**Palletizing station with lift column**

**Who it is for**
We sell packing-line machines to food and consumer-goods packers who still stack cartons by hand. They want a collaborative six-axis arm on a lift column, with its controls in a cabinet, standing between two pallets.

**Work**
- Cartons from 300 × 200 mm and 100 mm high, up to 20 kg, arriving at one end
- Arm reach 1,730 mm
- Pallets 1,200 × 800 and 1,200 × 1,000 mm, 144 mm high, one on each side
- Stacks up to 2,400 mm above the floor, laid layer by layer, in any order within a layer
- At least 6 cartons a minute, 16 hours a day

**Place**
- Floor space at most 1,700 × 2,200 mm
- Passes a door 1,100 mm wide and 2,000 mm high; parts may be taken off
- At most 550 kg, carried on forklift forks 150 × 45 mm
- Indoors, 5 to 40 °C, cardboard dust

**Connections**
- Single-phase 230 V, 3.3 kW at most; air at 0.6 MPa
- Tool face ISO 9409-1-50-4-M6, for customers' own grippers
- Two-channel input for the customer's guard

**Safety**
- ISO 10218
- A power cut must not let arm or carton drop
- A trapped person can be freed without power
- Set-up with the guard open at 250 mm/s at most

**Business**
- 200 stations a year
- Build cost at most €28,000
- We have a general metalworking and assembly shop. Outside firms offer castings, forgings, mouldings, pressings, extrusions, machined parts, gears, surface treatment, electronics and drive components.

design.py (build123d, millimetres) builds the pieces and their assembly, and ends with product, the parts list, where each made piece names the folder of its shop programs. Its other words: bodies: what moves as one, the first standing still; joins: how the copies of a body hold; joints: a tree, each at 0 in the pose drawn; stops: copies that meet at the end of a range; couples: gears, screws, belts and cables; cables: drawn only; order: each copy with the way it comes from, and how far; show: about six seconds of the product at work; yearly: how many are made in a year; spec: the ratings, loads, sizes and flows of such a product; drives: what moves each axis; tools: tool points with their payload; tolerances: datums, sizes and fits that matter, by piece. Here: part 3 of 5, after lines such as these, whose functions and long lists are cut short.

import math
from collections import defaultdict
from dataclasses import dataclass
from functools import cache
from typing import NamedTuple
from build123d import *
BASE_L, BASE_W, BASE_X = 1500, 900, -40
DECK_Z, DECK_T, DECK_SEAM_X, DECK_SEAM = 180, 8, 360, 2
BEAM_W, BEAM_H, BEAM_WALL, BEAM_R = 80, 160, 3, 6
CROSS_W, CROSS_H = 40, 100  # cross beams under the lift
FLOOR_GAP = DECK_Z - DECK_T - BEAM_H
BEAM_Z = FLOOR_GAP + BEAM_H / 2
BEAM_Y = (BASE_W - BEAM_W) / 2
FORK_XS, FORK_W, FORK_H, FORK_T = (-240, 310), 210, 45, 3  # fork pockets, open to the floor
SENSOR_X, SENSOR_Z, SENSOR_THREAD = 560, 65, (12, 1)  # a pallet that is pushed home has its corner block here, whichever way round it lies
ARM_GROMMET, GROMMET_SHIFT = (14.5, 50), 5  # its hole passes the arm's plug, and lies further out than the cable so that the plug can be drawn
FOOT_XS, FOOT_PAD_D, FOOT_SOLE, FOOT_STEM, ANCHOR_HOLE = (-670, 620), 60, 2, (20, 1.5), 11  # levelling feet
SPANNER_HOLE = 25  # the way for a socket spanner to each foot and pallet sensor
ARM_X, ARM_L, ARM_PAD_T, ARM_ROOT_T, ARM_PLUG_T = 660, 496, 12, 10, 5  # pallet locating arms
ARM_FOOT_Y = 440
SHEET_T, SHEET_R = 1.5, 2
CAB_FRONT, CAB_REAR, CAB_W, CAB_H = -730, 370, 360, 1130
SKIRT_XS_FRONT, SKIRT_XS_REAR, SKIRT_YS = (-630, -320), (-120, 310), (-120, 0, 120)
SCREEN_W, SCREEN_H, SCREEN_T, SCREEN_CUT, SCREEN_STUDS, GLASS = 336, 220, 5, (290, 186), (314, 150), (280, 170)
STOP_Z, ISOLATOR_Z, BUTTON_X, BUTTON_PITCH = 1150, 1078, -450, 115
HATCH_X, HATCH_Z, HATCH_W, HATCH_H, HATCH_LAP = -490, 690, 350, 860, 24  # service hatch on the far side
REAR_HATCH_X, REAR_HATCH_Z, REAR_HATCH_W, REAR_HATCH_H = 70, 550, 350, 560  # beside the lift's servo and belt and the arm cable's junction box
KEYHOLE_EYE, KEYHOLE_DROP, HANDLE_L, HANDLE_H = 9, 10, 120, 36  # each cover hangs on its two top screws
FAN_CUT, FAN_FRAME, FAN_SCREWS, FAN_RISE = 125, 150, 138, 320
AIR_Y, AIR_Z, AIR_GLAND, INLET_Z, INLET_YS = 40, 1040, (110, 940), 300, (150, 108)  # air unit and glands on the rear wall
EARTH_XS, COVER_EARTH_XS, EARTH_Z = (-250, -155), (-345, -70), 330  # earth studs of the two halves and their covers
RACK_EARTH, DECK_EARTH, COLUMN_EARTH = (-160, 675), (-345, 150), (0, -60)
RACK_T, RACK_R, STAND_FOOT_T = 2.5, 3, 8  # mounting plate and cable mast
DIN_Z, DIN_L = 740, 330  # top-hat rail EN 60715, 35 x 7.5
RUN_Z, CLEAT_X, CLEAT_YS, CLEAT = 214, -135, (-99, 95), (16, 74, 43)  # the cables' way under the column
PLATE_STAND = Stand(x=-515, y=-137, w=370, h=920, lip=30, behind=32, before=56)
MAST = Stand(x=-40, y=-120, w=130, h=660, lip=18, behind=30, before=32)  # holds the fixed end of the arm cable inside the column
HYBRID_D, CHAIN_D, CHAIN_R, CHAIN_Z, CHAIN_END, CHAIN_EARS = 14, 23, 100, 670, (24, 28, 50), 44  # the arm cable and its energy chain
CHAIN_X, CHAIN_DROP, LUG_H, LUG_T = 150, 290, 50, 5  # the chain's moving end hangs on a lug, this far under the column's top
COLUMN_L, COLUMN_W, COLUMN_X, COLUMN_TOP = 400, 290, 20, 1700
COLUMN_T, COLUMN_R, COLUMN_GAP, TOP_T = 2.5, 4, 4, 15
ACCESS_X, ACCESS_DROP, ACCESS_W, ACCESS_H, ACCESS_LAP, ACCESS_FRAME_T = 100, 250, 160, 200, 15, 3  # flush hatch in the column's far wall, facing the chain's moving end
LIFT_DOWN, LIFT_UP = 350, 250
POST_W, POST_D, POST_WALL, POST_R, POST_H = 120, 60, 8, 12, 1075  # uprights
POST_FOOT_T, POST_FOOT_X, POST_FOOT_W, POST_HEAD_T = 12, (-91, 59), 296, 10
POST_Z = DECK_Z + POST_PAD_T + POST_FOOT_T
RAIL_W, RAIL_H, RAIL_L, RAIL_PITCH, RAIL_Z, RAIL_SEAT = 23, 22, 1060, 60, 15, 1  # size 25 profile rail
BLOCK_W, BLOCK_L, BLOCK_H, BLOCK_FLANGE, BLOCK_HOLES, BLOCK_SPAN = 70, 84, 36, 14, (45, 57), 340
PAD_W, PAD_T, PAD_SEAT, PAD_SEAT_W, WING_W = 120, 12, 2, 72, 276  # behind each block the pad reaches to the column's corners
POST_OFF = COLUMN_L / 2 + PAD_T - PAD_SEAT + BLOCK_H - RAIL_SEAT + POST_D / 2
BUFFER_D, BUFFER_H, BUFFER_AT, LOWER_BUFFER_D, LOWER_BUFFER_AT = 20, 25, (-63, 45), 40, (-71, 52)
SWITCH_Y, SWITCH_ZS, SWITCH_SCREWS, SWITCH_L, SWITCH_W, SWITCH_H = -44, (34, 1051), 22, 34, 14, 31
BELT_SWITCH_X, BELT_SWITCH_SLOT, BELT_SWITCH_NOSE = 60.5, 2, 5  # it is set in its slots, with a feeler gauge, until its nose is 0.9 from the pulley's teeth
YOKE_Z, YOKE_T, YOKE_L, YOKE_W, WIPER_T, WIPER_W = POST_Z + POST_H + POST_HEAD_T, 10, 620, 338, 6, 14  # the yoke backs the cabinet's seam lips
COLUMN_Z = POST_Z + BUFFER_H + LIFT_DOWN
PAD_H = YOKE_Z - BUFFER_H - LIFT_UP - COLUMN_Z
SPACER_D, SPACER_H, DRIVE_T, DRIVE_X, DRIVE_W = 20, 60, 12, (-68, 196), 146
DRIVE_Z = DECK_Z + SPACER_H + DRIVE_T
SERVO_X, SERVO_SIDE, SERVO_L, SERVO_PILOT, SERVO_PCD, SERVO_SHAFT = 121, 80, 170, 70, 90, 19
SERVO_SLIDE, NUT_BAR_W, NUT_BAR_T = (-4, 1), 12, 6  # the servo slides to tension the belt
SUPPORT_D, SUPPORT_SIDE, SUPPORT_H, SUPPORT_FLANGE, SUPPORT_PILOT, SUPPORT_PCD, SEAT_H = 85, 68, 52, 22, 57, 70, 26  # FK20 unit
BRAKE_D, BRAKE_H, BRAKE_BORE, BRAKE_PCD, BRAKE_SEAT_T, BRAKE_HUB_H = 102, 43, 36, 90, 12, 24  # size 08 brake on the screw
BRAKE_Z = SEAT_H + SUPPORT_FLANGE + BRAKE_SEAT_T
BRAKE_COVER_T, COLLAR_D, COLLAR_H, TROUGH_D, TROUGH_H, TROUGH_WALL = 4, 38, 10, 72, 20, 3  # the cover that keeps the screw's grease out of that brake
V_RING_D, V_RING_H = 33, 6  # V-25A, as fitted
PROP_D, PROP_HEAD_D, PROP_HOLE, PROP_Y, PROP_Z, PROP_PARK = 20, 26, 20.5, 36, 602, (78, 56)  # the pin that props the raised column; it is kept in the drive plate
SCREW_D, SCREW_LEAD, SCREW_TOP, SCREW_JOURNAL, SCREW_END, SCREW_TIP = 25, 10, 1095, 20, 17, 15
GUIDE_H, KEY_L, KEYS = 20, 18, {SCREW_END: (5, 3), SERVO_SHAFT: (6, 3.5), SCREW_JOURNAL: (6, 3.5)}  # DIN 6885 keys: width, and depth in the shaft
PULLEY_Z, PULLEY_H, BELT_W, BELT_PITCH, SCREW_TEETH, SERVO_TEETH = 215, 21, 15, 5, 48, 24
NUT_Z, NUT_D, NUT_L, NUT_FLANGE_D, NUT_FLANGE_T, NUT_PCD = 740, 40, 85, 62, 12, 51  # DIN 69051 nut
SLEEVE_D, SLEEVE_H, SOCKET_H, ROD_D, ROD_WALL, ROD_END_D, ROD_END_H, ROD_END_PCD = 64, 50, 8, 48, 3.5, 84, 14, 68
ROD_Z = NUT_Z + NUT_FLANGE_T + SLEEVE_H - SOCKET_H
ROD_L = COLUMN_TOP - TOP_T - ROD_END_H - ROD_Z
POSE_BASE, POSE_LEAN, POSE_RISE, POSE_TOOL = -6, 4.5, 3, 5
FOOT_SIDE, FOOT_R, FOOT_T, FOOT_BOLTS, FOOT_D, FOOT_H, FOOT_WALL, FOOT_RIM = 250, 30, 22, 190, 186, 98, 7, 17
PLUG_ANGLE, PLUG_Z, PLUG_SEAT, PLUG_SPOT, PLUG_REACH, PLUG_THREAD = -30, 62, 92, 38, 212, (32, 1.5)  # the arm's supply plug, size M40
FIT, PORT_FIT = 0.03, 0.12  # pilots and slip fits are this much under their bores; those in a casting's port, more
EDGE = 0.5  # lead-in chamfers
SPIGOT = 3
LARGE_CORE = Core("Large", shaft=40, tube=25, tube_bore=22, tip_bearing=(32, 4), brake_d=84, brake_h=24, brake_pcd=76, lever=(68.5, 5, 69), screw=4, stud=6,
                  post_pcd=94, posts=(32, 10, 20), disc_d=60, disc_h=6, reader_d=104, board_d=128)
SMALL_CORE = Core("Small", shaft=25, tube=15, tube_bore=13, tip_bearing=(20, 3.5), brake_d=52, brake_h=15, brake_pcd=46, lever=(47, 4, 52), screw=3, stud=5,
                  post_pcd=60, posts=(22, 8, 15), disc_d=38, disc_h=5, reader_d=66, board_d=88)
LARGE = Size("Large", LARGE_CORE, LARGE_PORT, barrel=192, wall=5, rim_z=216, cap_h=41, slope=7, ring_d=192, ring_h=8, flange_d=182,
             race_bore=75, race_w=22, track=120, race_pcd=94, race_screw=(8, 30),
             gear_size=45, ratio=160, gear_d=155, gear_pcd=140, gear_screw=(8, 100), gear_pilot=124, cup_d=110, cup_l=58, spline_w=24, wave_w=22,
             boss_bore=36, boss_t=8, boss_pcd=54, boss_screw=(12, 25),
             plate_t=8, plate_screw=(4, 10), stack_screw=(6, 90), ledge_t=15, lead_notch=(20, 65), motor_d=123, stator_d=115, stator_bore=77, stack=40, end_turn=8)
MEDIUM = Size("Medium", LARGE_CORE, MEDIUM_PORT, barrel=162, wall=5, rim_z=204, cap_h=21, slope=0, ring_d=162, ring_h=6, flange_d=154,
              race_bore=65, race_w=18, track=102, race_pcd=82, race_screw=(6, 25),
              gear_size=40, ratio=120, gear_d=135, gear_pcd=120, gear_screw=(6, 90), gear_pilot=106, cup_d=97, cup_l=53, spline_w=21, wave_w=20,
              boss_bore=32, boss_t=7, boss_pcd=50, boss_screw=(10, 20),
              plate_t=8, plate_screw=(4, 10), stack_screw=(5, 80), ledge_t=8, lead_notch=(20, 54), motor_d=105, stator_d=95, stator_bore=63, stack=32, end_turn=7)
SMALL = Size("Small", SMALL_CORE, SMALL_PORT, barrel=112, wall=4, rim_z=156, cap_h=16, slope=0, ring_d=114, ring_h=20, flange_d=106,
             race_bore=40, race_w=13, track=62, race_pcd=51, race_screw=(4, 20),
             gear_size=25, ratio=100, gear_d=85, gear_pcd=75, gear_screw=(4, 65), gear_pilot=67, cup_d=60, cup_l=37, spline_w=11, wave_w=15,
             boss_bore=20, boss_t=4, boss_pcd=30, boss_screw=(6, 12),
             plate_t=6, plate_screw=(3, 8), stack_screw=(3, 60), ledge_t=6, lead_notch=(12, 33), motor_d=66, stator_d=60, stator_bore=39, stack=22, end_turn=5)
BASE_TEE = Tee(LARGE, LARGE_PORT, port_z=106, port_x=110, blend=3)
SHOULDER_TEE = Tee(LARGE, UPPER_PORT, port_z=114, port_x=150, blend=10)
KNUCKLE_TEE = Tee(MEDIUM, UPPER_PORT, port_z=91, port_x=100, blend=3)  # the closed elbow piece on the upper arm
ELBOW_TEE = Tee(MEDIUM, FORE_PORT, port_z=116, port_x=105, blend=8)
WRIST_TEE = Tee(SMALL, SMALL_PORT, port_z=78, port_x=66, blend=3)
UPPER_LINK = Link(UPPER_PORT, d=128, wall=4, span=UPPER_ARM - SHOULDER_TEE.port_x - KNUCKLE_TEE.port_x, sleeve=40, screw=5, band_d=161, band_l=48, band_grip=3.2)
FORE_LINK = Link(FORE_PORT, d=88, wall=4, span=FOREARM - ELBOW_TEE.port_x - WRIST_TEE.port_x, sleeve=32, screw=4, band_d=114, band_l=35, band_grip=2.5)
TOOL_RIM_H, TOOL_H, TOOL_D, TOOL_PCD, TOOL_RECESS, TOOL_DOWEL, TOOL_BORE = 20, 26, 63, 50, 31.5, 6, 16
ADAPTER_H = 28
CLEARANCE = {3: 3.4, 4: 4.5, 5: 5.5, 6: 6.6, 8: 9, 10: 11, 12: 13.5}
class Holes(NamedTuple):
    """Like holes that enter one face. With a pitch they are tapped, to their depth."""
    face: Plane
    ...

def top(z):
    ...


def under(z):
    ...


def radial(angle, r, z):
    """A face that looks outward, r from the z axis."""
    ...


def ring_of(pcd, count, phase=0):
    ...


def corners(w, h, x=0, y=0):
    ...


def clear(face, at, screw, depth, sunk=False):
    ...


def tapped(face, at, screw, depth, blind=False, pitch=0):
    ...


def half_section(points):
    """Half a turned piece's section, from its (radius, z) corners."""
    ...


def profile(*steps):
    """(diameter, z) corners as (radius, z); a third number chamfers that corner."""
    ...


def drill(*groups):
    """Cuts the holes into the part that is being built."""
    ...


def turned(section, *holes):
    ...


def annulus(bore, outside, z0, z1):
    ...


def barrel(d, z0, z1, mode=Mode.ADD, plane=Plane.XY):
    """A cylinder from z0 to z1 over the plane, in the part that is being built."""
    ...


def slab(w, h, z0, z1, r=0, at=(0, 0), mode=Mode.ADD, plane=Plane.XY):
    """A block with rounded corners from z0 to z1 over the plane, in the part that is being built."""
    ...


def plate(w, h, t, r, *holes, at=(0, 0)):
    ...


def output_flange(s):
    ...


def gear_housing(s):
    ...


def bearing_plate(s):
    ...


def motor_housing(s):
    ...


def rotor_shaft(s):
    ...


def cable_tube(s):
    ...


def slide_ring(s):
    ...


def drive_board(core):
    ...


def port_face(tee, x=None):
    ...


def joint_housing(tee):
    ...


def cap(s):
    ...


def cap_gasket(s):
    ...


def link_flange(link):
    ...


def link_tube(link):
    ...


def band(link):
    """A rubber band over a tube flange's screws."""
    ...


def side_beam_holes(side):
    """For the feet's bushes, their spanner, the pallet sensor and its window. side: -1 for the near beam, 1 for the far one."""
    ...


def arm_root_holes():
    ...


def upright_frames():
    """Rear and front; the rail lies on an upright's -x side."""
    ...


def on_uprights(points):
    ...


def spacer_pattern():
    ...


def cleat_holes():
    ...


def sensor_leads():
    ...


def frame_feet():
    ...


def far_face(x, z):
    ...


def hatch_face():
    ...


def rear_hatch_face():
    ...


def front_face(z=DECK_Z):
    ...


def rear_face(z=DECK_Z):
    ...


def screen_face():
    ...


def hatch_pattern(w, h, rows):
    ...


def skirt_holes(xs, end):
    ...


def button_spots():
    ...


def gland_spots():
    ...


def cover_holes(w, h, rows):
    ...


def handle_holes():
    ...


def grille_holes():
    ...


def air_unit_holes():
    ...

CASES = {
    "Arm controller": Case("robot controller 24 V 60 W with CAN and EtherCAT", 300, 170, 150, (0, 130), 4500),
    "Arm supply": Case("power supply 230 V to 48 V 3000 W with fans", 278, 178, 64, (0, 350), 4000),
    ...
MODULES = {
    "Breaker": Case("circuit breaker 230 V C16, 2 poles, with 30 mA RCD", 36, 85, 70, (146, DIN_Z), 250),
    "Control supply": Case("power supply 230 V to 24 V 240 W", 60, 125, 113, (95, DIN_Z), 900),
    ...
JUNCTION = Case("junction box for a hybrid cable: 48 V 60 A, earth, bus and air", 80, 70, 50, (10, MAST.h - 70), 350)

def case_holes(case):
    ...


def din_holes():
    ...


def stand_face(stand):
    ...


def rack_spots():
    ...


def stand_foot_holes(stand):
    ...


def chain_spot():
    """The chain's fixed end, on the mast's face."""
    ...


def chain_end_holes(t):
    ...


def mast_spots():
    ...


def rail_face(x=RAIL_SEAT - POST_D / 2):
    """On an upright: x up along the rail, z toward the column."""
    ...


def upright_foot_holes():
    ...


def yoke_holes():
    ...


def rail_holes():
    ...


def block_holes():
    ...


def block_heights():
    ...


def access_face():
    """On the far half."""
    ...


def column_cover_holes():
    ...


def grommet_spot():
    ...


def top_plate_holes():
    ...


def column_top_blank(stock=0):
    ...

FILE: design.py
def make_column_top():
    with BuildPart() as part:
        add(column_top_blank())
        drill(*top_plate_holes())
    return part.part


def grommet(bore, hole, t):
    return turned(profile((bore, -t - 3), (hole, -t - 3), (hole + 2, -t), (hole, -t), (hole, 0), (hole + 8, 0), (hole + 8, 3, 1), (bore, 3)))


def make_arm_cable_grommet():
    """It is taken out, and off the cable, before the plug is drawn; its slit is not drawn"""
    bore, hole = ARM_GROMMET
    with BuildPart() as part:
        add(grommet(hole - 4, hole, TOP_T))
        barrel(hole - 4, 1, 3)
        barrel(bore, 1, 3, Mode.SUBTRACT, Plane(Pos(-GROMMET_SHIFT, 0)))
    return part.part


def buffer(d, thread):
    return turned(profile((0, -10), (thread, -10), (thread, 0), (d, 0), (d, BUFFER_H, 1), (0, BUFFER_H)))


def switch_holes():
    return clear(top(SWITCH_H), [(k * SWITCH_SCREWS / 2, 0) for k in (-1, 1)], 4, SWITCH_H)._replace(sink=(8, SWITCH_H - 13))


def make_limit_switch():
    return plate(SWITCH_L, SWITCH_W, SWITCH_H, 2, switch_holes())


def make_belt_switch():
    holes = switch_holes()
    with BuildPart() as part:
        slab(SWITCH_L, SWITCH_W, 0, SWITCH_H, 2)
        barrel(10, 0, BELT_SWITCH_NOSE, plane=radial(180, SWITCH_L / 2, DRIVE_Z - DRIVE_T - PULLEY_Z - PULLEY_H / 2))
        for width, depth in ((holes.d, SWITCH_H), holes.sink):
            with BuildSketch(top(SWITCH_H)):
                with Locations(*holes.at):
                    SlotCenterToCenter(BELT_SWITCH_SLOT, width)
            extrude(amount=-depth, mode=Mode.SUBTRACT)
    return part.part


def servo_pattern():
    return ring_of(SERVO_PCD, 4, 45)


def drive_plate_holes():
    face = top(DRIVE_T)
    return [clear(face, spacer_pattern(), 8, DRIVE_T), tapped(face, ring_of(SUPPORT_PCD, 4, 45), 6, DRIVE_T),
            tapped(face, [(BELT_SWITCH_X + x, 0) for x, _ in switch_holes().at], 4, DRIVE_T), Holes(face, [PROP_PARK], PROP_HOLE, DRIVE_T),
            Holes(face, [(0, 0)], SUPPORT_PILOT, DRIVE_T, reamed=True)]


def servo_slots(spots, width):
    with BuildSketch() as sketch:
        with Locations(*[(SERVO_X + sum(SERVO_SLIDE) / 2 + x, y) for x, y in spots]):
            SlotCenterToCenter(SERVO_SLIDE[1] - SERVO_SLIDE[0], width)
    extrude(sketch.sketch, DRIVE_T, mode=Mode.SUBTRACT)


def drive_plate_blank():
    with BuildPart() as part:
        slab(DRIVE_X[1] - DRIVE_X[0], DRIVE_W, 0, DRIVE_T, 10, (sum(DRIVE_X) / 2, 0))
        barrel(SUPPORT_PILOT - 3, 0, DRIVE_T, Mode.SUBTRACT)
        servo_slots([(0, 0)], SERVO_PILOT + 0.6)
    return part.part


def make_drive_plate():
    with BuildPart() as part:
        add(drive_plate_blank())
        servo_slots(servo_pattern(), CLEARANCE[6])
        drill(*drive_plate_holes())
    return part.part


def nut_bar_holes():
    return [tapped(top(NUT_BAR_T), [(x, 0) for x, _ in servo_pattern()[:2]], 6, NUT_BAR_T)]


def make_servo_nut_bar():
    return plate(76, NUT_BAR_W, NUT_BAR_T, 2, *nut_bar_holes())


def spacer_section():
    return profile((9, 0), (SPACER_D, 0, EDGE), (SPACER_D, SPACER_H, EDGE), (9, SPACER_H))


def make_drive_spacer():
    return turned(spacer_section())


def seat_section():
    return profile((SUPPORT_PILOT + 0.3, 0, EDGE), (SUPPORT_D - 1, 0, EDGE), (SUPPORT_D - 1, SEAT_H, EDGE), (SUPPORT_PILOT + 0.3, SEAT_H, EDGE))


def seat_holes():
    return [clear(top(SEAT_H), ring_of(SUPPORT_PCD, 4, 45), 6, SEAT_H)]


def make_support_seat():
    return turned(seat_section(), *seat_holes())


def support_holes():
    return clear(top(SEAT_H + SUPPORT_FLANGE), ring_of(SUPPORT_PCD, 4, 45), 6, SUPPORT_FLANGE)._replace(sink=(11, 10))


def make_screw_support():
    """Its body passes through the seat and is centred in the drive plate."""
    low = SEAT_H + SUPPORT_FLANGE - SUPPORT_H
    with BuildPart() as part:
        barrel(SUPPORT_D, low, low + SUPPORT_H)
        slab(SUPPORT_SIDE, SUPPORT_SIDE, SEAT_H, low + SUPPORT_H, mode=Mode.INTERSECT)
        barrel(SUPPORT_PILOT - FIT, low, SEAT_H)
        barrel(30.1, low, SUPPORT_H, Mode.SUBTRACT)
        barrel(38, low, 0, Mode.SUBTRACT)
        barrel(36.1, 7.95, 38.05, Mode.SUBTRACT)
        drill(support_holes())
    return part.part


def make_support_bearing():
    """The inner rings and collars of the support's angular contact pair."""
    return turned(profile((SCREW_JOURNAL, -1), (30, -1), (30, 8), (36, 8), (36, 38), (30, 38), (30, SUPPORT_H), (SCREW_JOURNAL, SUPPORT_H)))


def brake_seat_section():
    return profile((BRAKE_BORE, 0, EDGE), (BRAKE_D, 0, EDGE), (BRAKE_D, BRAKE_SEAT_T, EDGE), (BRAKE_BORE, BRAKE_SEAT_T, EDGE))


def brake_seat_holes():
    face = top(BRAKE_SEAT_T)
    return [clear(face, support_holes().at, 6, BRAKE_SEAT_T, sunk=True), tapped(face, screw_brake_holes().at, 5, BRAKE_SEAT_T)]


def make_brake_seat():
    return turned(brake_seat_section(), *brake_seat_holes())


def screw_brake_holes():
    return clear(top(BRAKE_H), ring_of(BRAKE_PCD, 3, 90), 5, BRAKE_H)


def make_screw_brake():
    """Friction plate, armature, springs and coil, with the slot in which the disc runs."""
    slot = BRAKE_PCD - 10
    return turned(profile((BRAKE_BORE, 0), (BRAKE_D, 0), (BRAKE_D, BRAKE_H, 1), (BRAKE_BORE, BRAKE_H), (BRAKE_BORE, 13.2), (slot, 13.2), (slot, 5.8), (BRAKE_BORE, 5.8)), screw_brake_holes())


def brake_cover_section():
    bore, pilot, rim = SCREW_D + 2, BRAKE_BORE - 0.2, TROUGH_D + 2 * TROUGH_WALL
    return profile((bore, -SPIGOT), (pilot, -SPIGOT, EDGE), (pilot, 0), (BRAKE_D, 0, EDGE), (BRAKE_D, BRAKE_COVER_T, EDGE), (rim, BRAKE_COVER_T), (rim, TROUGH_H, EDGE),
                   (TROUGH_D, TROUGH_H, EDGE), (TROUGH_D, COLLAR_H), (bore, COLLAR_H, EDGE))


def brake_cover_holes():
    return clear(top(BRAKE_COVER_T), screw_brake_holes().at, 5, BRAKE_COVER_T)


def make_brake_cover():
    """The V-ring runs on its collar, and flings what creeps down the screw into the trough, which holds 17 cm3."""
    with BuildPart() as part:
        revolve(half_section(brake_cover_section()), Axis.Z)
        revolve(half_section(annulus(COLLAR_D, TROUGH_D, BRAKE_COVER_T, COLLAR_H)), Axis.Z, mode=Mode.SUBTRACT)
        drill(brake_cover_holes())
    return part.part


def make_v_ring():
    """It grips the plain land under the screw's track, and its lip presses on z = 0."""
    bore, neck = SCREW_D - 0.8, V_RING_H / 2
    return turned(profile((bore, neck - 0.5), (bore + 2, neck - 0.5), (V_RING_D - 1, -0.2), (V_RING_D, 0.6), (bore + 4, neck), (V_RING_D, neck), (V_RING_D - 1, V_RING_H), (bore, V_RING_H)))


def keyed_bore(bore, z0, z1):
    wide, sunk = KEYS[bore]
    barrel(bore + FIT, z0, z1, Mode.SUBTRACT)
    slab(wide, wide + FIT, z0, z1, at=(sunk - (bore + wide) / 2 - 0.3, 0), mode=Mode.SUBTRACT)


def make_screw_brake_disc():
    """Its hub is clamped between the screw's shoulder and the support's bearings."""
    low = SUPPORT_H - BRAKE_Z
    with BuildPart() as part:
        barrel(BRAKE_BORE - 4, low, low + BRAKE_HUB_H)
        barrel(BRAKE_PCD - 13, 6, 13)
        keyed_bore(SCREW_JOURNAL, low, low + BRAKE_HUB_H)
    return part.part


def key_face(shaft, z):
    """The floor of a shaft's keyway, opposite its set screw's flat; z is the hub's underside."""
    return radial(180, shaft / 2 - KEYS[shaft][1], z + PULLEY_H / 2)


def key_prism(shaft, face, mode):
    with BuildSketch(face) as sketch:
        SlotOverall(KEY_L, KEYS[shaft][0])
    extrude(sketch.sketch, KEYS[shaft][0], mode=mode)


def parallel_key(shaft):
    with BuildPart() as part:
        key_prism(shaft, Plane.XY, Mode.ADD)
    return part.part


def shaft_end_hole():
    return tapped(under(PULLEY_Z - DRIVE_Z), [(0, 0)], 6, 16)


def pulley_seat(shaft):
    """Cuts keyway, flat and end thread into a shaft whose z = 0 lies on the drive plate."""
    low = PULLEY_Z - DRIVE_Z
    slab(10, 20, low, low + PULLEY_H, at=(shaft / 2 + 4, 0), mode=Mode.SUBTRACT)
    key_prism(shaft, key_face(shaft, low), Mode.SUBTRACT)
    drill(shaft_end_hole())


def make_ball_screw():
    """z = 0 on the drive plate; the ball track is not drawn"""
    low, shoulder, high, groove = PULLEY_Z - DRIVE_Z, SUPPORT_H + BRAKE_HUB_H, SCREW_TOP - DRIVE_Z, SCREW_TOP - DRIVE_Z + GUIDE_H
    with BuildPart() as part:
        revolve(half_section(profile((0, low), (SCREW_END, low, EDGE), (SCREW_END, low + PULLEY_H), (SCREW_JOURNAL, low + PULLEY_H), (SCREW_JOURNAL, shoulder), (SCREW_D, shoulder),
                                     (SCREW_D, high), (SCREW_TIP, high), (SCREW_TIP, groove), (12, groove), (12, groove + 1.35), (SCREW_TIP, groove + 1.35),
                                     (SCREW_TIP, groove + 5, EDGE), (0, groove + 5))), Axis.Z)
        pulley_seat(SCREW_END)
        key_prism(SCREW_JOURNAL, key_face(SCREW_JOURNAL, SUPPORT_H + 1), Mode.SUBTRACT)
    return part.part


def make_retaining_clip():
    """DIN 6799, 12"""
    with BuildPart() as part:
        revolve(half_section(annulus(12, 23, 0, 1.3)), Axis.Z)
        slab(12, 10, 0, 1.3, at=(6, 0), mode=Mode.SUBTRACT)
    return part.part

def nut_holes():
    """DIN 69051-5, pattern 1"""
    return clear(under(0), [spot for start in (-45, 0, 45) for spot in ring_of(NUT_PCD, 2, start)], 6, NUT_FLANGE_T)


def make_ball_nut():
    return turned(profile((SCREW_D + 0.1, 0), (NUT_FLANGE_D, 0), (NUT_FLANGE_D, NUT_FLANGE_T), (NUT_D - FIT, NUT_FLANGE_T), (NUT_D - FIT, NUT_L, 1), (SCREW_D + 0.1, NUT_L)), nut_holes())


def guide_bush_section():
    return profile((SCREW_TIP - 0.1, 0, EDGE), (NUT_D - 0.2, 0, 1), (NUT_D - 0.2, GUIDE_H, 1), (SCREW_TIP - 0.1, GUIDE_H, EDGE))


def make_screw_guide_bush():
    return turned(guide_bush_section())


def nut_sleeve_section(stock=0):
    socket = ROD_D + 0.3
    return profile((NUT_D, -stock, EDGE + stock), (SLEEVE_D, -stock, EDGE + stock), (SLEEVE_D, SLEEVE_H, 1), (socket, SLEEVE_H, EDGE), (socket, SLEEVE_H - SOCKET_H), (NUT_D, SLEEVE_H - SOCKET_H))


def nut_sleeve_holes():
    return [tapped(under(0), nut_holes().at, 6, 10, blind=True)]


def make_nut_sleeve():
    return turned(nut_sleeve_section(), *nut_sleeve_holes())


def push_tube_vent():
    return Holes(radial(0, ROD_D / 2, ROD_L - 60), [(0, 0)], 5, ROD_WALL + 1)


def make_push_tube():
    return turned(annulus(ROD_D - 2 * ROD_WALL, ROD_D, 0, ROD_L), push_tube_vent())


def rod_end_section(stock=0):
    """Bolted under the column's top, it carries the load and keeps the ball nut from turning."""
    spigot = ROD_D - 2 * ROD_WALL - 0.8
    return profile((28, -SOCKET_H), (spigot, -SOCKET_H, 1), (spigot, 0), (ROD_END_D, 0, EDGE), (ROD_END_D, ROD_END_H + stock, EDGE + stock), (28, ROD_END_H + stock))


def rod_end_holes():
    return [tapped(top(ROD_END_H), ring_of(ROD_END_PCD, 4, 45), 8, ROD_END_H)]


def make_rod_end():
    return turned(rod_end_section(), *rod_end_holes())


def servo_holes():
    return clear(top(10), servo_pattern(), 6, 10)


def make_servo():
    with BuildPart() as part:
        slab(SERVO_SIDE, SERVO_SIDE, 0, SERVO_L)
        chamfer(part.edges().filter_by(Axis.Z), 25)
        slab(SERVO_SIDE, SERVO_SIDE, 0, 10, 4)
        barrel(SERVO_PILOT, -3, 0)
        slab(24, 12, 100, 140, 2, (0, SERVO_SIDE / 2 + 5))  # its two sockets
        barrel(SERVO_SHAFT + 0.1, -3, 20, Mode.SUBTRACT)
        barrel(46, 20, 120, Mode.SUBTRACT)
        drill(servo_holes())
    return part.part


def make_servo_rotor():
    with BuildPart() as part:
        barrel(SERVO_SHAFT, PULLEY_Z - DRIVE_Z, 21)
        barrel(45.8, 20.05, 119.95)
        pulley_seat(SERVO_SHAFT)
    return part.part


def pulley_r(teeth):
    """HTD 5M: the tips lie 0.57 inside the pitch line."""
    return teeth * BELT_PITCH / (2 * math.pi) - 0.57


def pulley_screw_hole(teeth, bore):
    return tapped(radial(0, pulley_r(teeth), PULLEY_H / 2), [(0, 0)], 4, pulley_r(teeth) - bore / 2 + 0.5)


def pulley(teeth, bore, flanged):
    r, cheek = pulley_r(teeth), (PULLEY_H - BELT_W) / 2 - 1
    with BuildPart() as part:
        with BuildSketch():
            Circle(r)
            with PolarLocations(r - 0.6, teeth):
                Circle(1.5, mode=Mode.SUBTRACT)
        extrude(amount=PULLEY_H)
        for z in (0, PULLEY_H - cheek) * flanged:
            barrel(2 * r + 6, z, z + cheek)
        keyed_bore(bore, 0, PULLEY_H)
        drill(pulley_screw_hole(teeth, bore))
    return part.part


def make_screw_pulley():
    return pulley(SCREW_TEETH, SCREW_END, flanged=False)


def make_servo_pulley():
    return pulley(SERVO_TEETH, SERVO_SHAFT, flanged=True)


def make_belt():
    """Its back only; the teeth are not drawn"""
    sine = (pulley_r(SCREW_TEETH) - pulley_r(SERVO_TEETH)) / SERVO_X
    cosine = math.sqrt(1 - sine**2)
    with BuildPart() as part:
        for out, mode in ((1.7, Mode.ADD), (0.02, Mode.SUBTRACT)):
            a, b = pulley_r(SCREW_TEETH) + out, pulley_r(SERVO_TEETH) + out
            with BuildSketch():
                with BuildLine():
                    runs = [Line((a * sine, k * a * cosine), (SERVO_X + b * sine, k * b * cosine)) for k in (1, -1)]
                    ThreePointArc(runs[0] @ 0, (-a, 0), runs[1] @ 0)
                    ThreePointArc(runs[0] @ 1, (SERVO_X + b, 0), runs[1] @ 1)
                make_face()
            extrude(amount=BELT_W, dir=(0, 0, 1), mode=mode)
    return part.part


# ================================================================ The pieces that come in sizes
def make_large_output_flange():
    return output_flange(LARGE)


def make_medium_output_flange():
    return output_flange(MEDIUM)


def make_small_output_flange():
    return output_flange(SMALL)


def make_large_gear_housing():
    return gear_housing(LARGE)


def make_medium_gear_housing():
    return gear_housing(MEDIUM)


def make_small_gear_housing():
    return gear_housing(SMALL)


def make_large_bearing_plate():
    return bearing_plate(LARGE)


def make_medium_bearing_plate():
    return bearing_plate(MEDIUM)


def make_small_bearing_plate():
    return bearing_plate(SMALL)


def make_large_motor_housing():
    return motor_housing(LARGE)


def make_medium_motor_housing():
    return motor_housing(MEDIUM)


def make_small_motor_housing():
    return motor_housing(SMALL)


def make_large_rotor_shaft():
    return rotor_shaft(LARGE)


def make_medium_rotor_shaft():
    return rotor_shaft(MEDIUM)


def make_small_rotor_shaft():
    return rotor_shaft(SMALL)


def make_large_cable_tube():
    return cable_tube(LARGE)


def make_medium_cable_tube():
    return cable_tube(MEDIUM)


def make_small_cable_tube():
    return cable_tube(SMALL)


def make_large_slide_ring():
    return slide_ring(LARGE)


def make_medium_slide_ring():
    return slide_ring(MEDIUM)


def make_small_slide_ring():
    return slide_ring(SMALL)


def make_large_cap():
    return cap(LARGE)


def make_medium_cap():
    return cap(MEDIUM)


def make_small_cap():
    return cap(SMALL)


def make_large_cap_gasket():
    return cap_gasket(LARGE)


def make_medium_cap_gasket():
    return cap_gasket(MEDIUM)


def make_small_cap_gasket():
    return cap_gasket(SMALL)


def make_large_drive_board():
    return drive_board(LARGE_CORE)


def make_small_drive_board():
    return drive_board(SMALL_CORE)


def make_base_housing():
    return joint_housing(BASE_TEE)


def make_shoulder_housing():
    return joint_housing(SHOULDER_TEE)


def make_elbow_housing():
    return joint_housing(ELBOW_TEE)


def make_wrist_housing():
    return joint_housing(WRIST_TEE)


def make_upper_arm_tube():
    return link_tube(UPPER_LINK)


def make_upper_arm_flange():
    return link_flange(UPPER_LINK)


def make_upper_arm_band():
    return band(UPPER_LINK)


def make_forearm_tube():
    return link_tube(FORE_LINK)


def make_forearm_flange():
    return link_flange(FORE_LINK)


def make_forearm_band():
    return band(FORE_LINK)


# ================================================================ What each piece is, where its copies stand, and the order in which they go in
PIECES, PLACES, BODIES, JOINS, JOINTS, COUPLES, DRIVES = {}, defaultdict(list), defaultdict(list), [], [], [], []
WHITE, BLACK, SILVER, ALU = "#f3f3f1 paint", "#101010 paint", "#b3b7bf paint", "aluminium"
S235, DC01, AL6061 = "mild steel S235", "steel DC01", "aluminium 6061-T6"
A356 = "aluminium A356"
X, Y, Z = Vector(1, 0, 0), Vector(0, 1, 0), Vector(0, 0, 1)
DECK = Pos(0, 0, DECK_Z)
RACK = DECK * stand_face(PLATE_STAND).location
BOX = DECK * stand_face(MAST).location * Pos(*JUNCTION.at)


def made(name, material, finish, like=None):
    PIECES[name] = {"folder": (like or name).lower().replace(" ", "_"), "material": material, "finish": finish}
    return name


def bought(name, what, finish=None, grams=None, material=None, holes=(), studs=()):
    """holes: its tapped holes; studs: its outside threads as (d, pitch, from, to)."""
    threads = [{"male": False, "d": h.d, "pitch": h.pitch, "from": h.face.from_local_coords((x, y, 0)), "to": h.face.from_local_coords((x, y, -h.depth))} for h in holes for x, y in h.at]
    threads += [{"male": True, "d": d, "pitch": pitch, "from": a, "to": b} for d, pitch, a, b in studs]
    PIECES[name] = {k: v for k, v in {"bought": what, "finish": finish, "grams": grams, "material": material, "threads": threads}.items() if v}
    return name


def stud(d, pitch, z0, z1, x=0, y=0):
    return d, pitch, (x, y, z0), (x, y, z1)


def up(frame):
    return frame.z_axis.direction


def put(name, body, *places):
    """Stands copies of a piece on a body, and gives their names."""
    names = [f"{name}-{len(PLACES[name]) + k + 1}" for k in range(len(places))]
    PLACES[name] += places
    BODIES[body] += names
    return names


def step(order, names, way=None, travel=0, **more):
    order.append({"put": names, **({"from": way, "travel": travel} if way else {}), **more})
    return names[0]


def fit(order, name, body, place, way=None, travel=0, **more):
    """One copy, or a list of copies that don't touch, as the next step."""
    return step(order, put(name, body, *(place if isinstance(place, list) else [place])), way, travel, **more)


def group(order, name, steps, way, travel):
    order.append({"group": name, "steps": steps})
    step(order, ["@" + name], way, travel)


def screws(order, body, seats, d, length, head="Socket", inside=0, lock="thread lock"):
    """inside: how far they come through a tube."""
    standard = {"Socket": "ISO4762", "Button": "ISO7380", "Countersunk": "ISO10642", "Set": "ISO4026"}[head]
    name = bought(f"{head} screw M{d}x{length}, {lock}", f"{standard} M{d}x{length}")
    fit(order, name, body, seats, up(seats[0]), length + 30 + inside)


def join(how, first, *others):
    JOINS.extend([first, other, how] for other in others)


# ---------------------------------------------------------------- Base
def build_base(order):
    side_beams = [fit(order, made("Near side beam", S235, BLACK), "base", Pos(BASE_X, -BEAM_Y, BEAM_Z))]
    cross = put(made("Cross beam", S235, BLACK), "base", *[Pos(x, 0, DECK_Z - DECK_T - CROSS_H / 2) * Rot(0, 0, 90) for x in (COLUMN_X - POST_OFF, 0, COLUMN_X + POST_OFF)])
    step(order, cross, Y, 100)
    side_beams.append(fit(order, made("Far side beam", S235, BLACK), "base", Pos(BASE_X, BEAM_Y, BEAM_Z), Y, 100))
    ends = [fit(order, made("End beam", S235, BLACK), "base", Pos(BASE_X + k * (BASE_L - BEAM_W) / 2, 0, BEAM_Z) * Rot(0, 0, 90 * k), X * k, 100) for k in (-1, 1)]
    for x in FORK_XS:
        join("weld", fit(order, made("Fork pocket", S235, BLACK), "base", Pos(x, 0, FLOOR_GAP), -Z, 60), *side_beams)
    deck, rear_deck = [fit(order, made(name, S235, BLACK), "base", Pos(0, 0, DECK_Z - DECK_T), Z, 50) for name in ("Deck", "Rear deck")]
    join("weld", deck, *side_beams, ends[0], *cross)  # MIG, stitched from below
    join("weld", rear_deck, *side_beams, ends[1])
    for frame in upright_frames():
        join("weld", deck, fit(order, made("Upright pad", S235, BLACK), "base", frame * Pos(0, 0, DECK_Z - POST_Z), Z, 30))
    bush, feet = made("Foot bush", S235, BLACK), [Pos(x, y, 0) for x, y in frame_feet()]
    blank = bought("Blanking plug", f"ribbed blanking plug {SPANNER_HOLE} mm", "black rubber", 3, "rubber EPDM")
    for k, side_beam in zip((-1, 1), side_beams):
        join("weld", side_beam, *ends, *cross)
        for x in FOOT_XS:
            join("weld", side_beam, fit(order, bush, "base", Pos(x, k * BEAM_Y, FLOOR_GAP), -Z, 40))
        pad = Plane((ARM_X, k * BASE_W / 2, BEAM_Z), x_dir=(1, 0, 0), z_dir=(0, k, 0)).location
        join("weld", side_beam, fit(order, made("Pallet arm pad", S235, BLACK), "base", pad, Y * k, 30))
    for k, pad in zip((-1, 1), PLACES["Pallet arm pad"]):
        steps, root, start = [], pad * Pos(0, 0, ARM_PAD_T), BASE_W / 2 + ARM_PAD_T + ARM_ROOT_T
        tube = fit(steps, made("Pallet arm", S235, BLACK), "base", Pos(ARM_X, k * (start + ARM_L / 2), BEAM_Z) * Rot(0, 0, 90 * k))
        join("weld", tube, fit(steps, made("Pallet arm root", S235, BLACK), "base", root, -Y * k, 30), fit(steps, bush, "base", Pos(ARM_X, k * (start + ARM_FOOT_Y), FLOOR_GAP), -Z, 40))
        feet.append(Pos(ARM_X, k * (start + ARM_FOOT_Y), 0))
        group(order, f"pallet arm {tube[-1]}", steps, Y * k, 50)
        screws(order, "base", arm_root_holes().seats(root), 10, 20, inside=ARM_L)
        plug = bought("Tube plug", "ribbed tube insert 160 x 80", "black plastic", 90, "HDPE")
        join("press", tube, fit(order, plug, "base", root * Pos(0, 0, ARM_ROOT_T + ARM_L), Y * k, 40))
        join("press", tube, fit(order, blank, "base", feet[-1] * Pos(0, 0, DECK_Z - DECK_T), Z, 20))
        sensor = bought("Pallet sensor", "photoelectric sensor M12 with background suppression, 24 V, 150 mm", "chrome", 30, studs=[stud(*SENSOR_THREAD, -BEAM_WALL, 12)])
        fit(order, sensor, "base", Pos(BASE_X, k * BEAM_Y, BEAM_Z) * side_beam_holes(k)[2].face.location, Y * k, 120)
    for x, y in sensor_leads():
        join("snap", deck, fit(order, bought("Lead grommet", "cable grommet 5 x 10", "black rubber", 1, "rubber EPDM"), "base", Pos(x, y, DECK_Z), Z, 30))
    foot = "hollow levelling foot M20 x 1.5 with hexagon socket, locking patch and 60 mm rubber sole"
    steel, sole = bought("Levelling foot", foot, "blackened steel", 170, studs=[stud(*FOOT_STEM, FOOT_SOLE + 4, 55)]), bought("Foot sole", foot, "black rubber", 7, "rubber NBR")
    for at in feet:
        step(order, pair := put(steel, "base", at) + put(sole, "base", at), -Z, 70)
        join("glue", *pair)
    for x, y in frame_feet():
        join("press", deck if x < DECK_SEAM_X else rear_deck, fit(order, blank, "base", Pos(x, y, DECK_Z), Z, 20))


# ---------------------------------------------------------------- Lift
def build_uprights(order):
    for frame in upright_frames():
        steps, inward = [], up(frame * rail_face().location)
        tube = fit(steps, made("Upright", S235, BLACK), "base", frame)
        join("weld", tube, fit(steps, made("Upright foot", S235, BLACK), "base", frame * Pos(0, 0, -POST_FOOT_T), -Z, 30),
             fit(steps, made("Upright head", S235, BLACK), "base", frame * Pos(0, 0, POST_H), Z, 30))
        rail = frame * rail_face().location * Pos(RAIL_Z, 0, 0)
        fit(steps, bought("Guide rail", "profile rail guide HGW25CC, rail 1060 long", "steel", 3400), "base", rail, inward, 40)
        screws(steps, "base", rail_holes().seats(rail), 6, 20)
        fit(steps, bought("Lower buffer", "rubber buffer 40 x 25 with M8 stud", "black rubber", 60, "rubber NR", studs=[stud(8, 1.25, 0, -10)]), "base", frame * Pos(*LOWER_BUFFER_AT), Z, 30)
        if frame.position.X > 0:
            switches = [frame * rail_face(-POST_D / 2).location * Pos(z, SWITCH_Y) for z in SWITCH_ZS]
            fit(steps, bought("Limit switch", "inductive proximity switch 24 V, 4 mm", "#e07818 plastic", 40), "base", switches, inward, 30)
            screws(steps, "base", [seat for at in switches for seat in switch_holes().seats(at)], 4, 20)
        group(order, f"upright {tube[-1]}", steps, Z, 50)
        screws(order, "base", upright_foot_holes()[0].seats(frame * Pos(0, 0, -POST_FOOT_T)), 8, 20)


def key(name, shaft):
    return bought(f"{name} key", f"parallel key DIN 6885 A {KEYS[shaft][0]} x {KEYS[shaft][0]} x {KEY_L}", "steel")


def build_screw_drive(order):
    """2.4 N m x 2 on a lead of 10 lifts 2.7 kN at 250 mm/s. Column, arm and carton weigh 1.5 kN, or 2.1 N m on the screw: the servo's brake holds three times that,
    and the screw's own brake, which needs no belt, 2.4 times. Belt and arm cable are changed through the rear hatch, with the column raised and resting on the prop pin."""
    steps, rod, screw, seat, servo_at = [], [], [], Pos(0, 0, DRIVE_Z), Pos(SERVO_X, 0, DRIVE_Z)
    fit(steps, made("Drive plate", S235, "zinc steel"), "base", Pos(0, 0, DRIVE_Z - DRIVE_T))
    fit(steps, made("Support seat", S235, "zinc steel"), "base", seat, Z, 20)
    support = "ball screw support unit FK20 with angular contact bearings"
    step(steps, put(bought("Screw support", support, "blackened steel", 850), "base", seat) + put(bought("Support bearing", support, "steel", 200), "lift screw", seat), Z, 60)
    on_support, on_seat, brake = seat * Pos(0, 0, BRAKE_Z - BRAKE_SEAT_T), seat * Pos(0, 0, BRAKE_Z), "spring-applied disc brake 24 V 5 N m 25 W, bore 20 with keyway"
    fit(steps, made("Brake seat", S235, "zinc steel"), "base", on_support, Z, 20)
    screws(steps, "base", brake_seat_holes()[0].seats(on_support), 6, 65)
    step(steps, put(bought("Screw brake", brake, "blackened steel", 1450), "base", on_seat) + put(bought("Screw brake disc", brake, "steel", 150), "lift screw", on_seat), Z, 30)
    on_brake = on_seat * Pos(0, 0, BRAKE_H)
    fit(steps, made("Brake cover", AL6061, ALU), "base", on_brake, Z, 20)
    screws(steps, "base", brake_cover_holes().seats(on_brake), 5, 55)
    servo = "AC servo motor 230 V 750 W 2.4 N m 3000 rpm with 3.2 N m brake and absolute encoder"
    step(steps, put(bought("Lift servo", servo, "black paint", 2700), "base", servo_at) + put(bought("Lift servo rotor", servo, "steel", 700, holes=[shaft_end_hole()]), "lift rotor", servo_at), Z, 60)
    fit(steps, made("Servo nut bar", S235, "zinc steel"), "base", [servo_at * Pos(0, y, -DRIVE_T - NUT_BAR_T) for _, y in servo_pattern()[1:3]], -Z, 40)
    screws(steps, "base", servo_holes().seats(servo_at), 6, 30)

    ball_screw, nut = "ball screw 25 x 10 with flanged nut", Pos(0, 0, NUT_Z)
    spindle = bought("Ball screw", ball_screw, "steel", 3170, holes=[shaft_end_hole()], studs=[stud(SCREW_JOURNAL, 1, PULLEY_Z + PULLEY_H - DRIVE_Z, 2)])
    step(screw, put(spindle, "lift screw", seat) + put(bought("Ball nut", ball_screw, "steel", 550), "column", nut))
    v_ring = bought("V-ring", f"V-ring seal V-{SCREW_D}A", "black rubber", 2, "rubber NBR")
    join("press", "Ball screw-1", fit(screw, v_ring, "lift screw", on_brake * Pos(0, 0, COLLAR_H), -Z, 180))
    fit(screw, key("Brake", SCREW_JOURNAL), "lift screw", seat * key_face(SCREW_JOURNAL, SUPPORT_H + 1).location, -X, 15)
    join("press", "Ball screw-1", fit(screw, made("Screw guide bush", "acetal (POM)", "white plastic"), "lift screw", Pos(0, 0, SCREW_TOP), Z, 35))
    join("snap", "Ball screw-1", fit(screw, bought("Retaining clip", "DIN6799 12"), "lift screw", Pos(0, 0, SCREW_TOP + GUIDE_H), -X, 35))
    tube = fit(rod, made("Push tube", S235, BLACK), "column", Pos(0, 0, ROD_Z))
    join("weld", tube, fit(rod, made("Nut sleeve", S235, BLACK), "column", nut * Pos(0, 0, NUT_FLANGE_T), -Z, 30), fit(rod, made("Rod end", S235, BLACK), "column", Pos(0, 0, ROD_Z + ROD_L), Z, 30))
    group(screw, "push rod", rod, Z, SCREW_TOP - NUT_Z + 45)
    screws(screw, "column", nut_holes().seats(nut), 6, 20)
    group(steps, "screw and rod", screw, Z, 220)
    locknut = bought("Bearing locknut", "precision locknut M20 x 1 with locking screw", "blackened steel", 50, holes=[tapped(top(11), [(0, 0)], SCREW_JOURNAL, 11, pitch=1)])
    fit(steps, locknut, "lift screw", seat * Pos(0, 0, -12), -Z, 50)
    for name, body, x, teeth, bore, metal, grams in (("Screw", "lift screw", 0, SCREW_TEETH, SCREW_END, "steel", 650), ("Servo", "lift rotor", SERVO_X, SERVO_TEETH, SERVO_SHAFT, ALU, 50)):
        hub = Pos(x, 0, PULLEY_Z)
        fit(steps, key(name, bore), body, hub * key_face(bore, 0).location, -X, 15)
        fit(steps, bought(f"{name} pulley", f"{metal} toothed pulley HTD 5M, {teeth} teeth, bore {bore} with keyway", metal, grams, holes=[pulley_screw_hole(teeth, bore)]), body, hub, -Z, 40)
        screws(steps, body, [hub * radial(0, bore / 2 - 1 + 5, PULLEY_H / 2).location], 4, 5, "Set")
        fit(steps, bought("Pulley washer", "washer DIN 440 R 6.6 x 22 x 2", "zinc steel"), body, hub * Pos(0, 0, -2), -Z, 20)
        screws(steps, body, [hub * under(-2).location], 6, 16)
    # The belt switch counts the large pulley's steel teeth, 960 a second at full speed; if they don't follow the servo, the lift drive closes both brakes
    watch = Pos(BELT_SWITCH_X, 0, DRIVE_Z) * under(-DRIVE_T).location
    fit(steps, bought("Belt switch", "Hall gear tooth sensor 24 V for steel teeth at a gap of 0.3 to 1.5 mm, 0 to 15 kHz", "#e07818 plastic", 40), "base", watch, -Z, 40)
    screws(steps, "base", switch_holes().seats(watch), 4, 20)
    fit(steps, bought("Belt", "toothed belt HTD 425-5M-15", "black rubber", 25, "rubber CR"), "base", Pos(0, 0, PULLEY_Z + (PULLEY_H - BELT_W) / 2), in_place="wound")

    fit(order, made("Drive spacer", S235, "zinc steel"), "base", [Pos(x, y, DECK_Z) for x, y in spacer_pattern()], Z, 50)
    group(order, "screw drive", steps, Z, 1200)
    screws(order, "base", drive_plate_holes()[0].seats(Pos(0, 0, DRIVE_Z - DRIVE_T)), 8, 80)
    join("rests", fit(order, made("Prop pin", S235, "zinc steel"), "base", seat * Pos(*PROP_PARK), Z, 80), "Drive plate-1")


def build_stand(order, name, stand, spots, way):
    steps, face = [], DECK * stand_face(stand).location
    web = fit(steps, made(name, DC01, "zinc steel"), "base", DECK)
    join("weld", web, fit(steps, made(f"{name} foot", S235, "zinc steel"), "base", DECK, -Z, 20))
    clinch(steps, face, web, spots, RACK_T)
    group(order, name.lower(), steps, way, 100)
    screws(order, "base", stand_foot_holes(stand).seats(DECK), 6, 14)
    return web


def build_column(order):
    """The screws of uprights and yoke are tightened last, when the column has been run up and down between its rails."""
    build_stand(order, "Cable mast", MAST, mast_spots(), -Y)
    anchor, chain = DECK * stand_face(MAST).location * Pos(*chain_spot()), f"side bracket with cable clamp for an energy chain R{CHAIN_R}"
    fit(order, bought("Chain fixed end", f"fixed {chain}", "black plastic", 30, "PA6"), "base", anchor, Y, 20)
    screws(order, "base", chain_end_holes(2).seats(anchor), 4, 8, "Button")
    fit(order, bought("Junction box", JUNCTION.what, "dark grey paint", JUNCTION.grams), "base", BOX, Z, 120)
    screws(order, "base", case_holes(JUNCTION).seats(BOX), 4, 8, "Button")
    cleats = [DECK * Pos(CLEAT_X, y) for y in CLEAT_YS]
    fit(order, bought("Cable cleat", "split cable cleat 44 x 10 with rubber lining", "black plastic", 30, "PA6"), "base", cleats, Z, 50)
    screws(order, "base", [seat for at in cleats for seat in cleat_holes().seats(at)], 6, 45)

    steps, middle = [], Pos(COLUMN_X, 0, COLUMN_Z)
    hatch, hanger = middle * access_face().offset(-COLUMN_T).location, Plane((CHAIN_X, MAST.y, COLUMN_TOP - CHAIN_DROP), x_dir=-X, z_dir=Y).location
    far = fit(steps, made("Far column half", DC01, WHITE), "column", middle)
    join("weld", far, fit(steps, made("Column hatch frame", S235, WHITE), "column", hatch * Pos(0, 0, -ACCESS_FRAME_T), -Y, 30),
         fit(steps, made("Chain lug", S235, WHITE), "column", hanger * Pos(0, 0, -LUG_T), -X, 30))
    halves = [fit(steps, made("Column half", DC01, WHITE), "column", middle, -X - Y, 50), far]
    join("weld", *halves)
    join("weld", fit(steps, made("Column top", S235, WHITE), "column", Pos(0, 0, COLUMN_TOP - TOP_T), Z, 30), *halves)
    for k, wall in zip((-1, 1), halves):
        pad = middle * Plane((k * COLUMN_L / 2, 0, 0), x_dir=Z, z_dir=X * k).location
        join("weld", wall, fit(steps, made("Block pad", S235, WHITE), "column", pad, X * k, 30))
    for pad in PLACES["Block pad"]:
        blocks = [pad * Pos(z, 0, PAD_T - PAD_SEAT + BLOCK_H) * Rot(180, 0, 0) for z in block_heights()]
        fit(steps, bought("Guide block", PIECES["Guide rail"]["bought"], "steel", 590), "column", blocks, up(pad), 30)
        screws(steps, "column", [seat for at in blocks for seat in block_holes().seats(at)], 6, 20)
    membrane = bought("Arm cable grommet", f"slit membrane grommet for a {ARM_GROMMET[1]} mm hole", "light grey rubber", 18, "rubber EPDM")
    join("snap", "Column top-1", fit(steps, membrane, "column", Pos(*grommet_spot(), COLUMN_TOP) * Rot(0, 0, PLUG_ANGLE), Z, 30))
    group(order, "column", steps, Z, 1200)
    screws(order, "column", top_plate_holes()[1].seats(Pos(0, 0, COLUMN_TOP - TOP_T)), 8, 25)
    screws(order, "column", [Pos(*COLUMN_EARTH, COLUMN_TOP)], 6, 8, "Button", lock="serrated")
    fit(order, bought("Chain moving end", f"moving {chain}", "black plastic", 30, "PA6"), "column", hanger, Y, COLUMN_W)
    screws(order, "column", chain_end_holes(2).seats(hanger), 4, 8, "Button", inside=COLUMN_W)
    fit(order, made("Column cover", DC01, WHITE), "column", hatch, Y, 20)
    screws(order, "column", column_cover_holes().seats(hatch), 3, 8, "Countersunk", lock="nylon patch")

    steps, yoke = [], Pos(0, 0, YOKE_Z)
    fit(steps, made("Yoke", S235, BLACK), "base", yoke)
    upper = bought("Upper buffer", "rubber buffer 20 x 25 with M6 stud", "black rubber", 20, "rubber NR", studs=[stud(6, 1, 0, -10)])
    fit(steps, upper, "base", [Pos(x, y, YOKE_Z) * Rot(180, 0, 0) for x, y in on_uprights([BUFFER_AT])], -Z, 30)
    join("glue", "Yoke-1", fit(steps, made("Column wiper", "felt", "dark grey felt"), "base", Pos(COLUMN_X, 0, YOKE_Z + YOKE_T), Z, 20))
    group(order, "yoke", steps, Z, 480)
    screws(order, "base", yoke_holes()[0].seats(yoke), 8, 20)

    JOINTS.extend([{"name": "lift", "type": "slide", "on": "base", "moves": "column", "at": [COLUMN_X, 0, COLUMN_Z + PAD_H / 2], "axis": Z, "range": [-LIFT_DOWN, LIFT_UP]},
                   {"name": "lift screw", "type": "hinge", "on": "base", "moves": "lift screw", "at": [0, 0, DRIVE_Z], "axis": Z},
                   {"name": "lift rotor", "type": "hinge", "on": "base", "moves": "lift rotor", "at": [SERVO_X, 0, DRIVE_Z], "axis": Z}])
    COUPLES.extend([{"follows": "lift screw", "drive": "lift", "ratio": -360 / SCREW_LEAD, "between": ["Ball screw-1", "Ball nut-1"], "unit": True},
                    {"follows": "lift rotor", "drive": "lift screw", "between": ["Servo pulley-1", "Screw pulley-1"], "belt": "Belt-1"}])
    DRIVES.append({"joint": "lift", "by": ["Lift servo-1", "Lift servo rotor-1"], "rated": 2500, "peak": 6000, "speed": 200, "brake": True})


# ---------------------------------------------------------------- Cabinet
def earth_stud(order, sheet, face, t):
    """A pressed-in stud with its washer and nut; face lies on the sheet's far side and looks along the stud."""
    join("press", sheet, fit(order, bought("Earth stud", "STUD M5x12"), "base", face, -up(face), 20))
    fit(order, bought("Washer M5", "ISO7089 M5"), "base", face * Pos(0, 0, t), up(face), 20)
    fit(order, bought("Nut M5", "ISO4032 M5"), "base", face * Pos(0, 0, t + 1), up(face), 20)


def build_electrics(order):
    rack = build_stand(order, "Mounting plate", PLATE_STAND, rack_spots(), Z)
    earth_stud(order, rack, RACK * Pos(*RACK_EARTH, -RACK_T), RACK_T)
    screws(order, "base", [DECK * Pos(*DECK_EARTH)], 6, 8, "Button", lock="serrated")
    for name, case in CASES.items():
        fit(order, bought(name, case.what, "dark grey paint", case.grams), "base", RACK * Pos(*case.at), Y, 40)
        screws(order, "base", case_holes(case).seats(RACK * Pos(*case.at)), 4, 8, "Button")
    rail = fit(order, bought("Top-hat rail", f"top-hat rail EN 60715 35 x 7.5, {DIN_L} long", "zinc steel", 110), "base", RACK * Pos(0, DIN_Z), Y, 30)
    screws(order, "base", din_holes().seats(RACK * Pos(0, DIN_Z)), 4, 8, "Button")
    for name, case in MODULES.items():
        join("snap", fit(order, bought(name, case.what, "light grey plastic", case.grams, "PA6"), "base", RACK * Pos(*case.at), Y, 30), rail)


def panel_control(order, face, parts):
    """A control in a 22 mm hole: its parts go in from the front, its nut from behind."""
    step(order, [copy for name in parts for copy in put(name, "base", face)], up(face), 60)
    nut = bought("Panel nut", "panel nut M22 x 1", "black plastic", 4, holes=[tapped(top(4), [(0, 0)], 22, 4, pitch=1)])
    fit(order, nut, "base", face * Pos(0, 0, -SHEET_T - 4), -up(face), 50)


def clinch(order, face, wall, pattern, t=SHEET_T):
    nuts = put(bought("Clinch nut", "CLINCH M4"), "base", *[face * Pos(x, y, -t) * Rot(180, 0, 0) for x, y in pattern])
    step(order, nuts, -up(face), 20)
    join("press", wall, *nuts)


def handle(order, face):
    name = bought("Cover handle", f"bow handle {HANDLE_L} mm with M4 inserts", "black plastic", 35, "PA6", holes=handle_holes())
    fit(order, name, "base", face * Pos(0, 0, SHEET_T), up(face), 20)
    screws(order, "base", handle_holes()[0].seats(face), 4, 8, "Button", lock="nylon patch")

def build_cabinet(order):
    steps, thread, hatch = [], [stud(22, 1, 0, -14)], DECK * hatch_face().location
    console = fit(steps, made("Console", DC01, WHITE), "base", DECK)
    sides = [fit(steps, made(name, DC01, WHITE), "base", DECK, Y * k, 30) for name, k in (("Near front side", -1), ("Far front side", 1))]
    join("weld", console, *sides)  # TIG, stitched inside
    clinch(steps, hatch, sides[1], hatch_pattern(HATCH_W, HATCH_H, 4))
    earth_stud(steps, sides[1], DECK * far_face(EARTH_XS[0], EARTH_Z).location * Rot(180, 0, 0), SHEET_T)
    face, screen = DECK * screen_face().location, "touchscreen panel 13 inch, 24 V 15 W"
    bought("Touchscreen", screen, "black plastic", 1900, studs=[stud(4, 0.7, 0, -10, x, y) for x, y in corners(*SCREEN_STUDS)])
    step(steps, put("Touchscreen", "base", face) + put(bought("Screen glass", screen, "#5b4b3c plastic", 240), "base", face * Pos(0, 0, SCREEN_T - 2)), up(face), 60)
    join("glue", "Touchscreen-1", "Screen glass-1")
    fit(steps, bought("Nut M4", "ISO4032 M4"), "base", [face * Pos(x, y, -SHEET_T - 3.2) for x, y in corners(*SCREEN_STUDS)], -up(face), 20)
    stop, isolator, button = "emergency stop button 22 mm, 2 NC contacts", "main isolator switch 230 V 25 A, 2 poles", "illuminated push button 22 mm, 24 V"
    panel_control(steps, DECK * front_face(STOP_Z).location, [bought("Stop button", stop, "#f2b705 plastic", 60, studs=thread), bought("Stop button head", stop, "#c8140f plastic", 15)])
    panel_control(steps, DECK * front_face(ISOLATOR_Z).location, [bought("Isolator plate", isolator, "#f2b705 plastic", 50, studs=thread), bought("Isolator knob", isolator, "#b5120e plastic", 20)])
    fit(steps, bought("Isolator block", isolator, "black plastic", 130), "base", DECK * front_face(ISOLATOR_Z).location, X, 40)
    caps = [bought("Green button cap", button, "#17703c plastic", 4), bought("Red button cap", button, "#a3140f plastic", 4)]
    for k, (x, y) in enumerate(button_spots()):
        panel_control(steps, DECK * Pos(x, y, CAB_H), [bought("Push button", button, "chrome", 35, studs=thread), caps[k % 2]])
    group(order, "front half", steps, -X, 600)
    screws(order, "base", skirt_holes(SKIRT_XS_FRONT, CAB_FRONT).seats(DECK), 6, 8, "Button")

    steps, rear_hatch = [], DECK * rear_hatch_face().location
    wall = fit(steps, made("Rear wall", DC01, WHITE), "base", DECK)
    sides = [fit(steps, made(name, DC01, WHITE), "base", DECK, Y * k, 30) for name, k in (("Near rear side", -1), ("Far rear side", 1))]
    join("weld", wall, *sides)
    earth_stud(steps, sides[1], DECK * far_face(EARTH_XS[1], EARTH_Z).location * Rot(180, 0, 0), SHEET_T)
    clinch(steps, rear_hatch, sides[1], hatch_pattern(REAR_HATCH_W, REAR_HATCH_H, 3))
    glands = [DECK * rear_face().location * Pos(*spot) for spot in gland_spots()]
    fit(steps, bought("Cable gland", "cable gland M20 x 1.5", "black plastic", 12, studs=[stud(20, 1.5, 0, -10)]), "base", glands[1:], X, 30)
    fit(steps, bought("Mains inlet", "mains inlet socket M20, 230 V 20 A, 2 poles and earth", "#2456a8 plastic", 35, studs=[stud(20, 1.5, 0, -10)]), "base", glands[0], X, 40)
    fit(steps, bought("Gland nut", "locknut M20 x 1.5", "black plastic", 3, holes=[tapped(top(5), [(0, 0)], 20, 5, pitch=1.5)]), "base", [at * Pos(0, 0, -SHEET_T - 5) for at in glands], -X, 30)
    air = DECK * rear_face(AIR_Z).location * Pos(AIR_Y, 0)
    fit(steps, bought("Air unit", "filter regulator G3/8 with gauge and lockable dump valve, 0.6 MPa", "light grey plastic", 450, holes=air_unit_holes()), "base", air, X, 30)
    screws(steps, "base", air_unit_holes()[0].seats(air * Pos(0, 0, -SHEET_T)), 4, 8, "Button")
    group(order, "rear half", steps, X, 600)
    screws(order, "base", skirt_holes(SKIRT_XS_REAR, CAB_REAR).seats(DECK), 6, 8, "Button")
    steps, studs = [], [DECK * far_face(x, EARTH_Z).offset(SHEET_T).location * Rot(180, 0, 0) for x in COVER_EARTH_XS]
    earth_stud(steps, fit(steps, made("Rear cover", DC01, WHITE), "base", rear_hatch), studs[1], SHEET_T)
    handle(steps, rear_hatch)
    group(order, "rear cover", steps, Y, 40)
    screws(order, "base", cover_holes(REAR_HATCH_W, REAR_HATCH_H, 3).seats(rear_hatch), 4, 8, "Button")

    steps = []
    earth_stud(steps, fit(steps, made("Service cover", DC01, WHITE), "base", hatch), studs[0], SHEET_T)
    for name, what, grams, y in (("Filter fan", "filter fan 24 V 6 W, 60 m3/h", 450, -FAN_RISE), ("Outlet filter", "outlet filter 150 x 150", 130, FAN_RISE)):
        fit(steps, bought(name, f"{what}, with brass inserts", "light grey plastic", grams, holes=grille_holes()), "base", hatch * Pos(0, y, SHEET_T), Y, 70)
        screws(steps, "base", grille_holes()[0].seats(hatch * Pos(0, y, 0)), 4, 6, "Button")
    handle(steps, hatch)
    group(order, "service cover", steps, Y, 80)
    screws(order, "base", cover_holes(HATCH_W, HATCH_H, 4).seats(hatch), 4, 8, "Button")


# ---------------------------------------------------------------- Arm: the frames of each joint's output and housing
def on_port(tee):
    return port_face(tee).location


def far_end(link):
    return Pos(0, 0, link.span) * Rot(180, 0, 0)


FOOT = Pos(0, 0, COLUMN_TOP)
OUT1 = FOOT * Pos(0, 0, FOOT_H)
HOUSING1 = OUT1 * Rot(0, 0, 90 + POSE_BASE)
OUT2 = HOUSING1 * on_port(BASE_TEE)
HOUSING2 = OUT2 * Rot(0, 0, 180 + POSE_LEAN)
UPPER = HOUSING2 * on_port(SHOULDER_TEE)
KNUCKLE = UPPER * far_end(UPPER_LINK) * on_port(KNUCKLE_TEE).inverse()
OUT3 = KNUCKLE * Rot(180, 0, 0)
HOUSING3 = OUT3 * Rot(0, 0, 90 + POSE_LEAN + POSE_RISE)
FORE = HOUSING3 * on_port(ELBOW_TEE)
HOUSING4 = FORE * far_end(FORE_LINK) * on_port(WRIST_TEE).inverse()
OUT4 = HOUSING4 * Rot(0, 0, 180 - POSE_RISE)
HOUSING5 = OUT4 * on_port(WRIST_TEE).inverse()
OUT5 = HOUSING5 * Rot(0, 0, -90)
HOUSING6 = OUT5 * on_port(WRIST_TEE).inverse()
OUT6 = HOUSING6 * Rot(0, 0, 180 + POSE_TOOL)
GRIPPER = OUT6 * Pos(0, 0, -TOOL_H - ADAPTER_H)
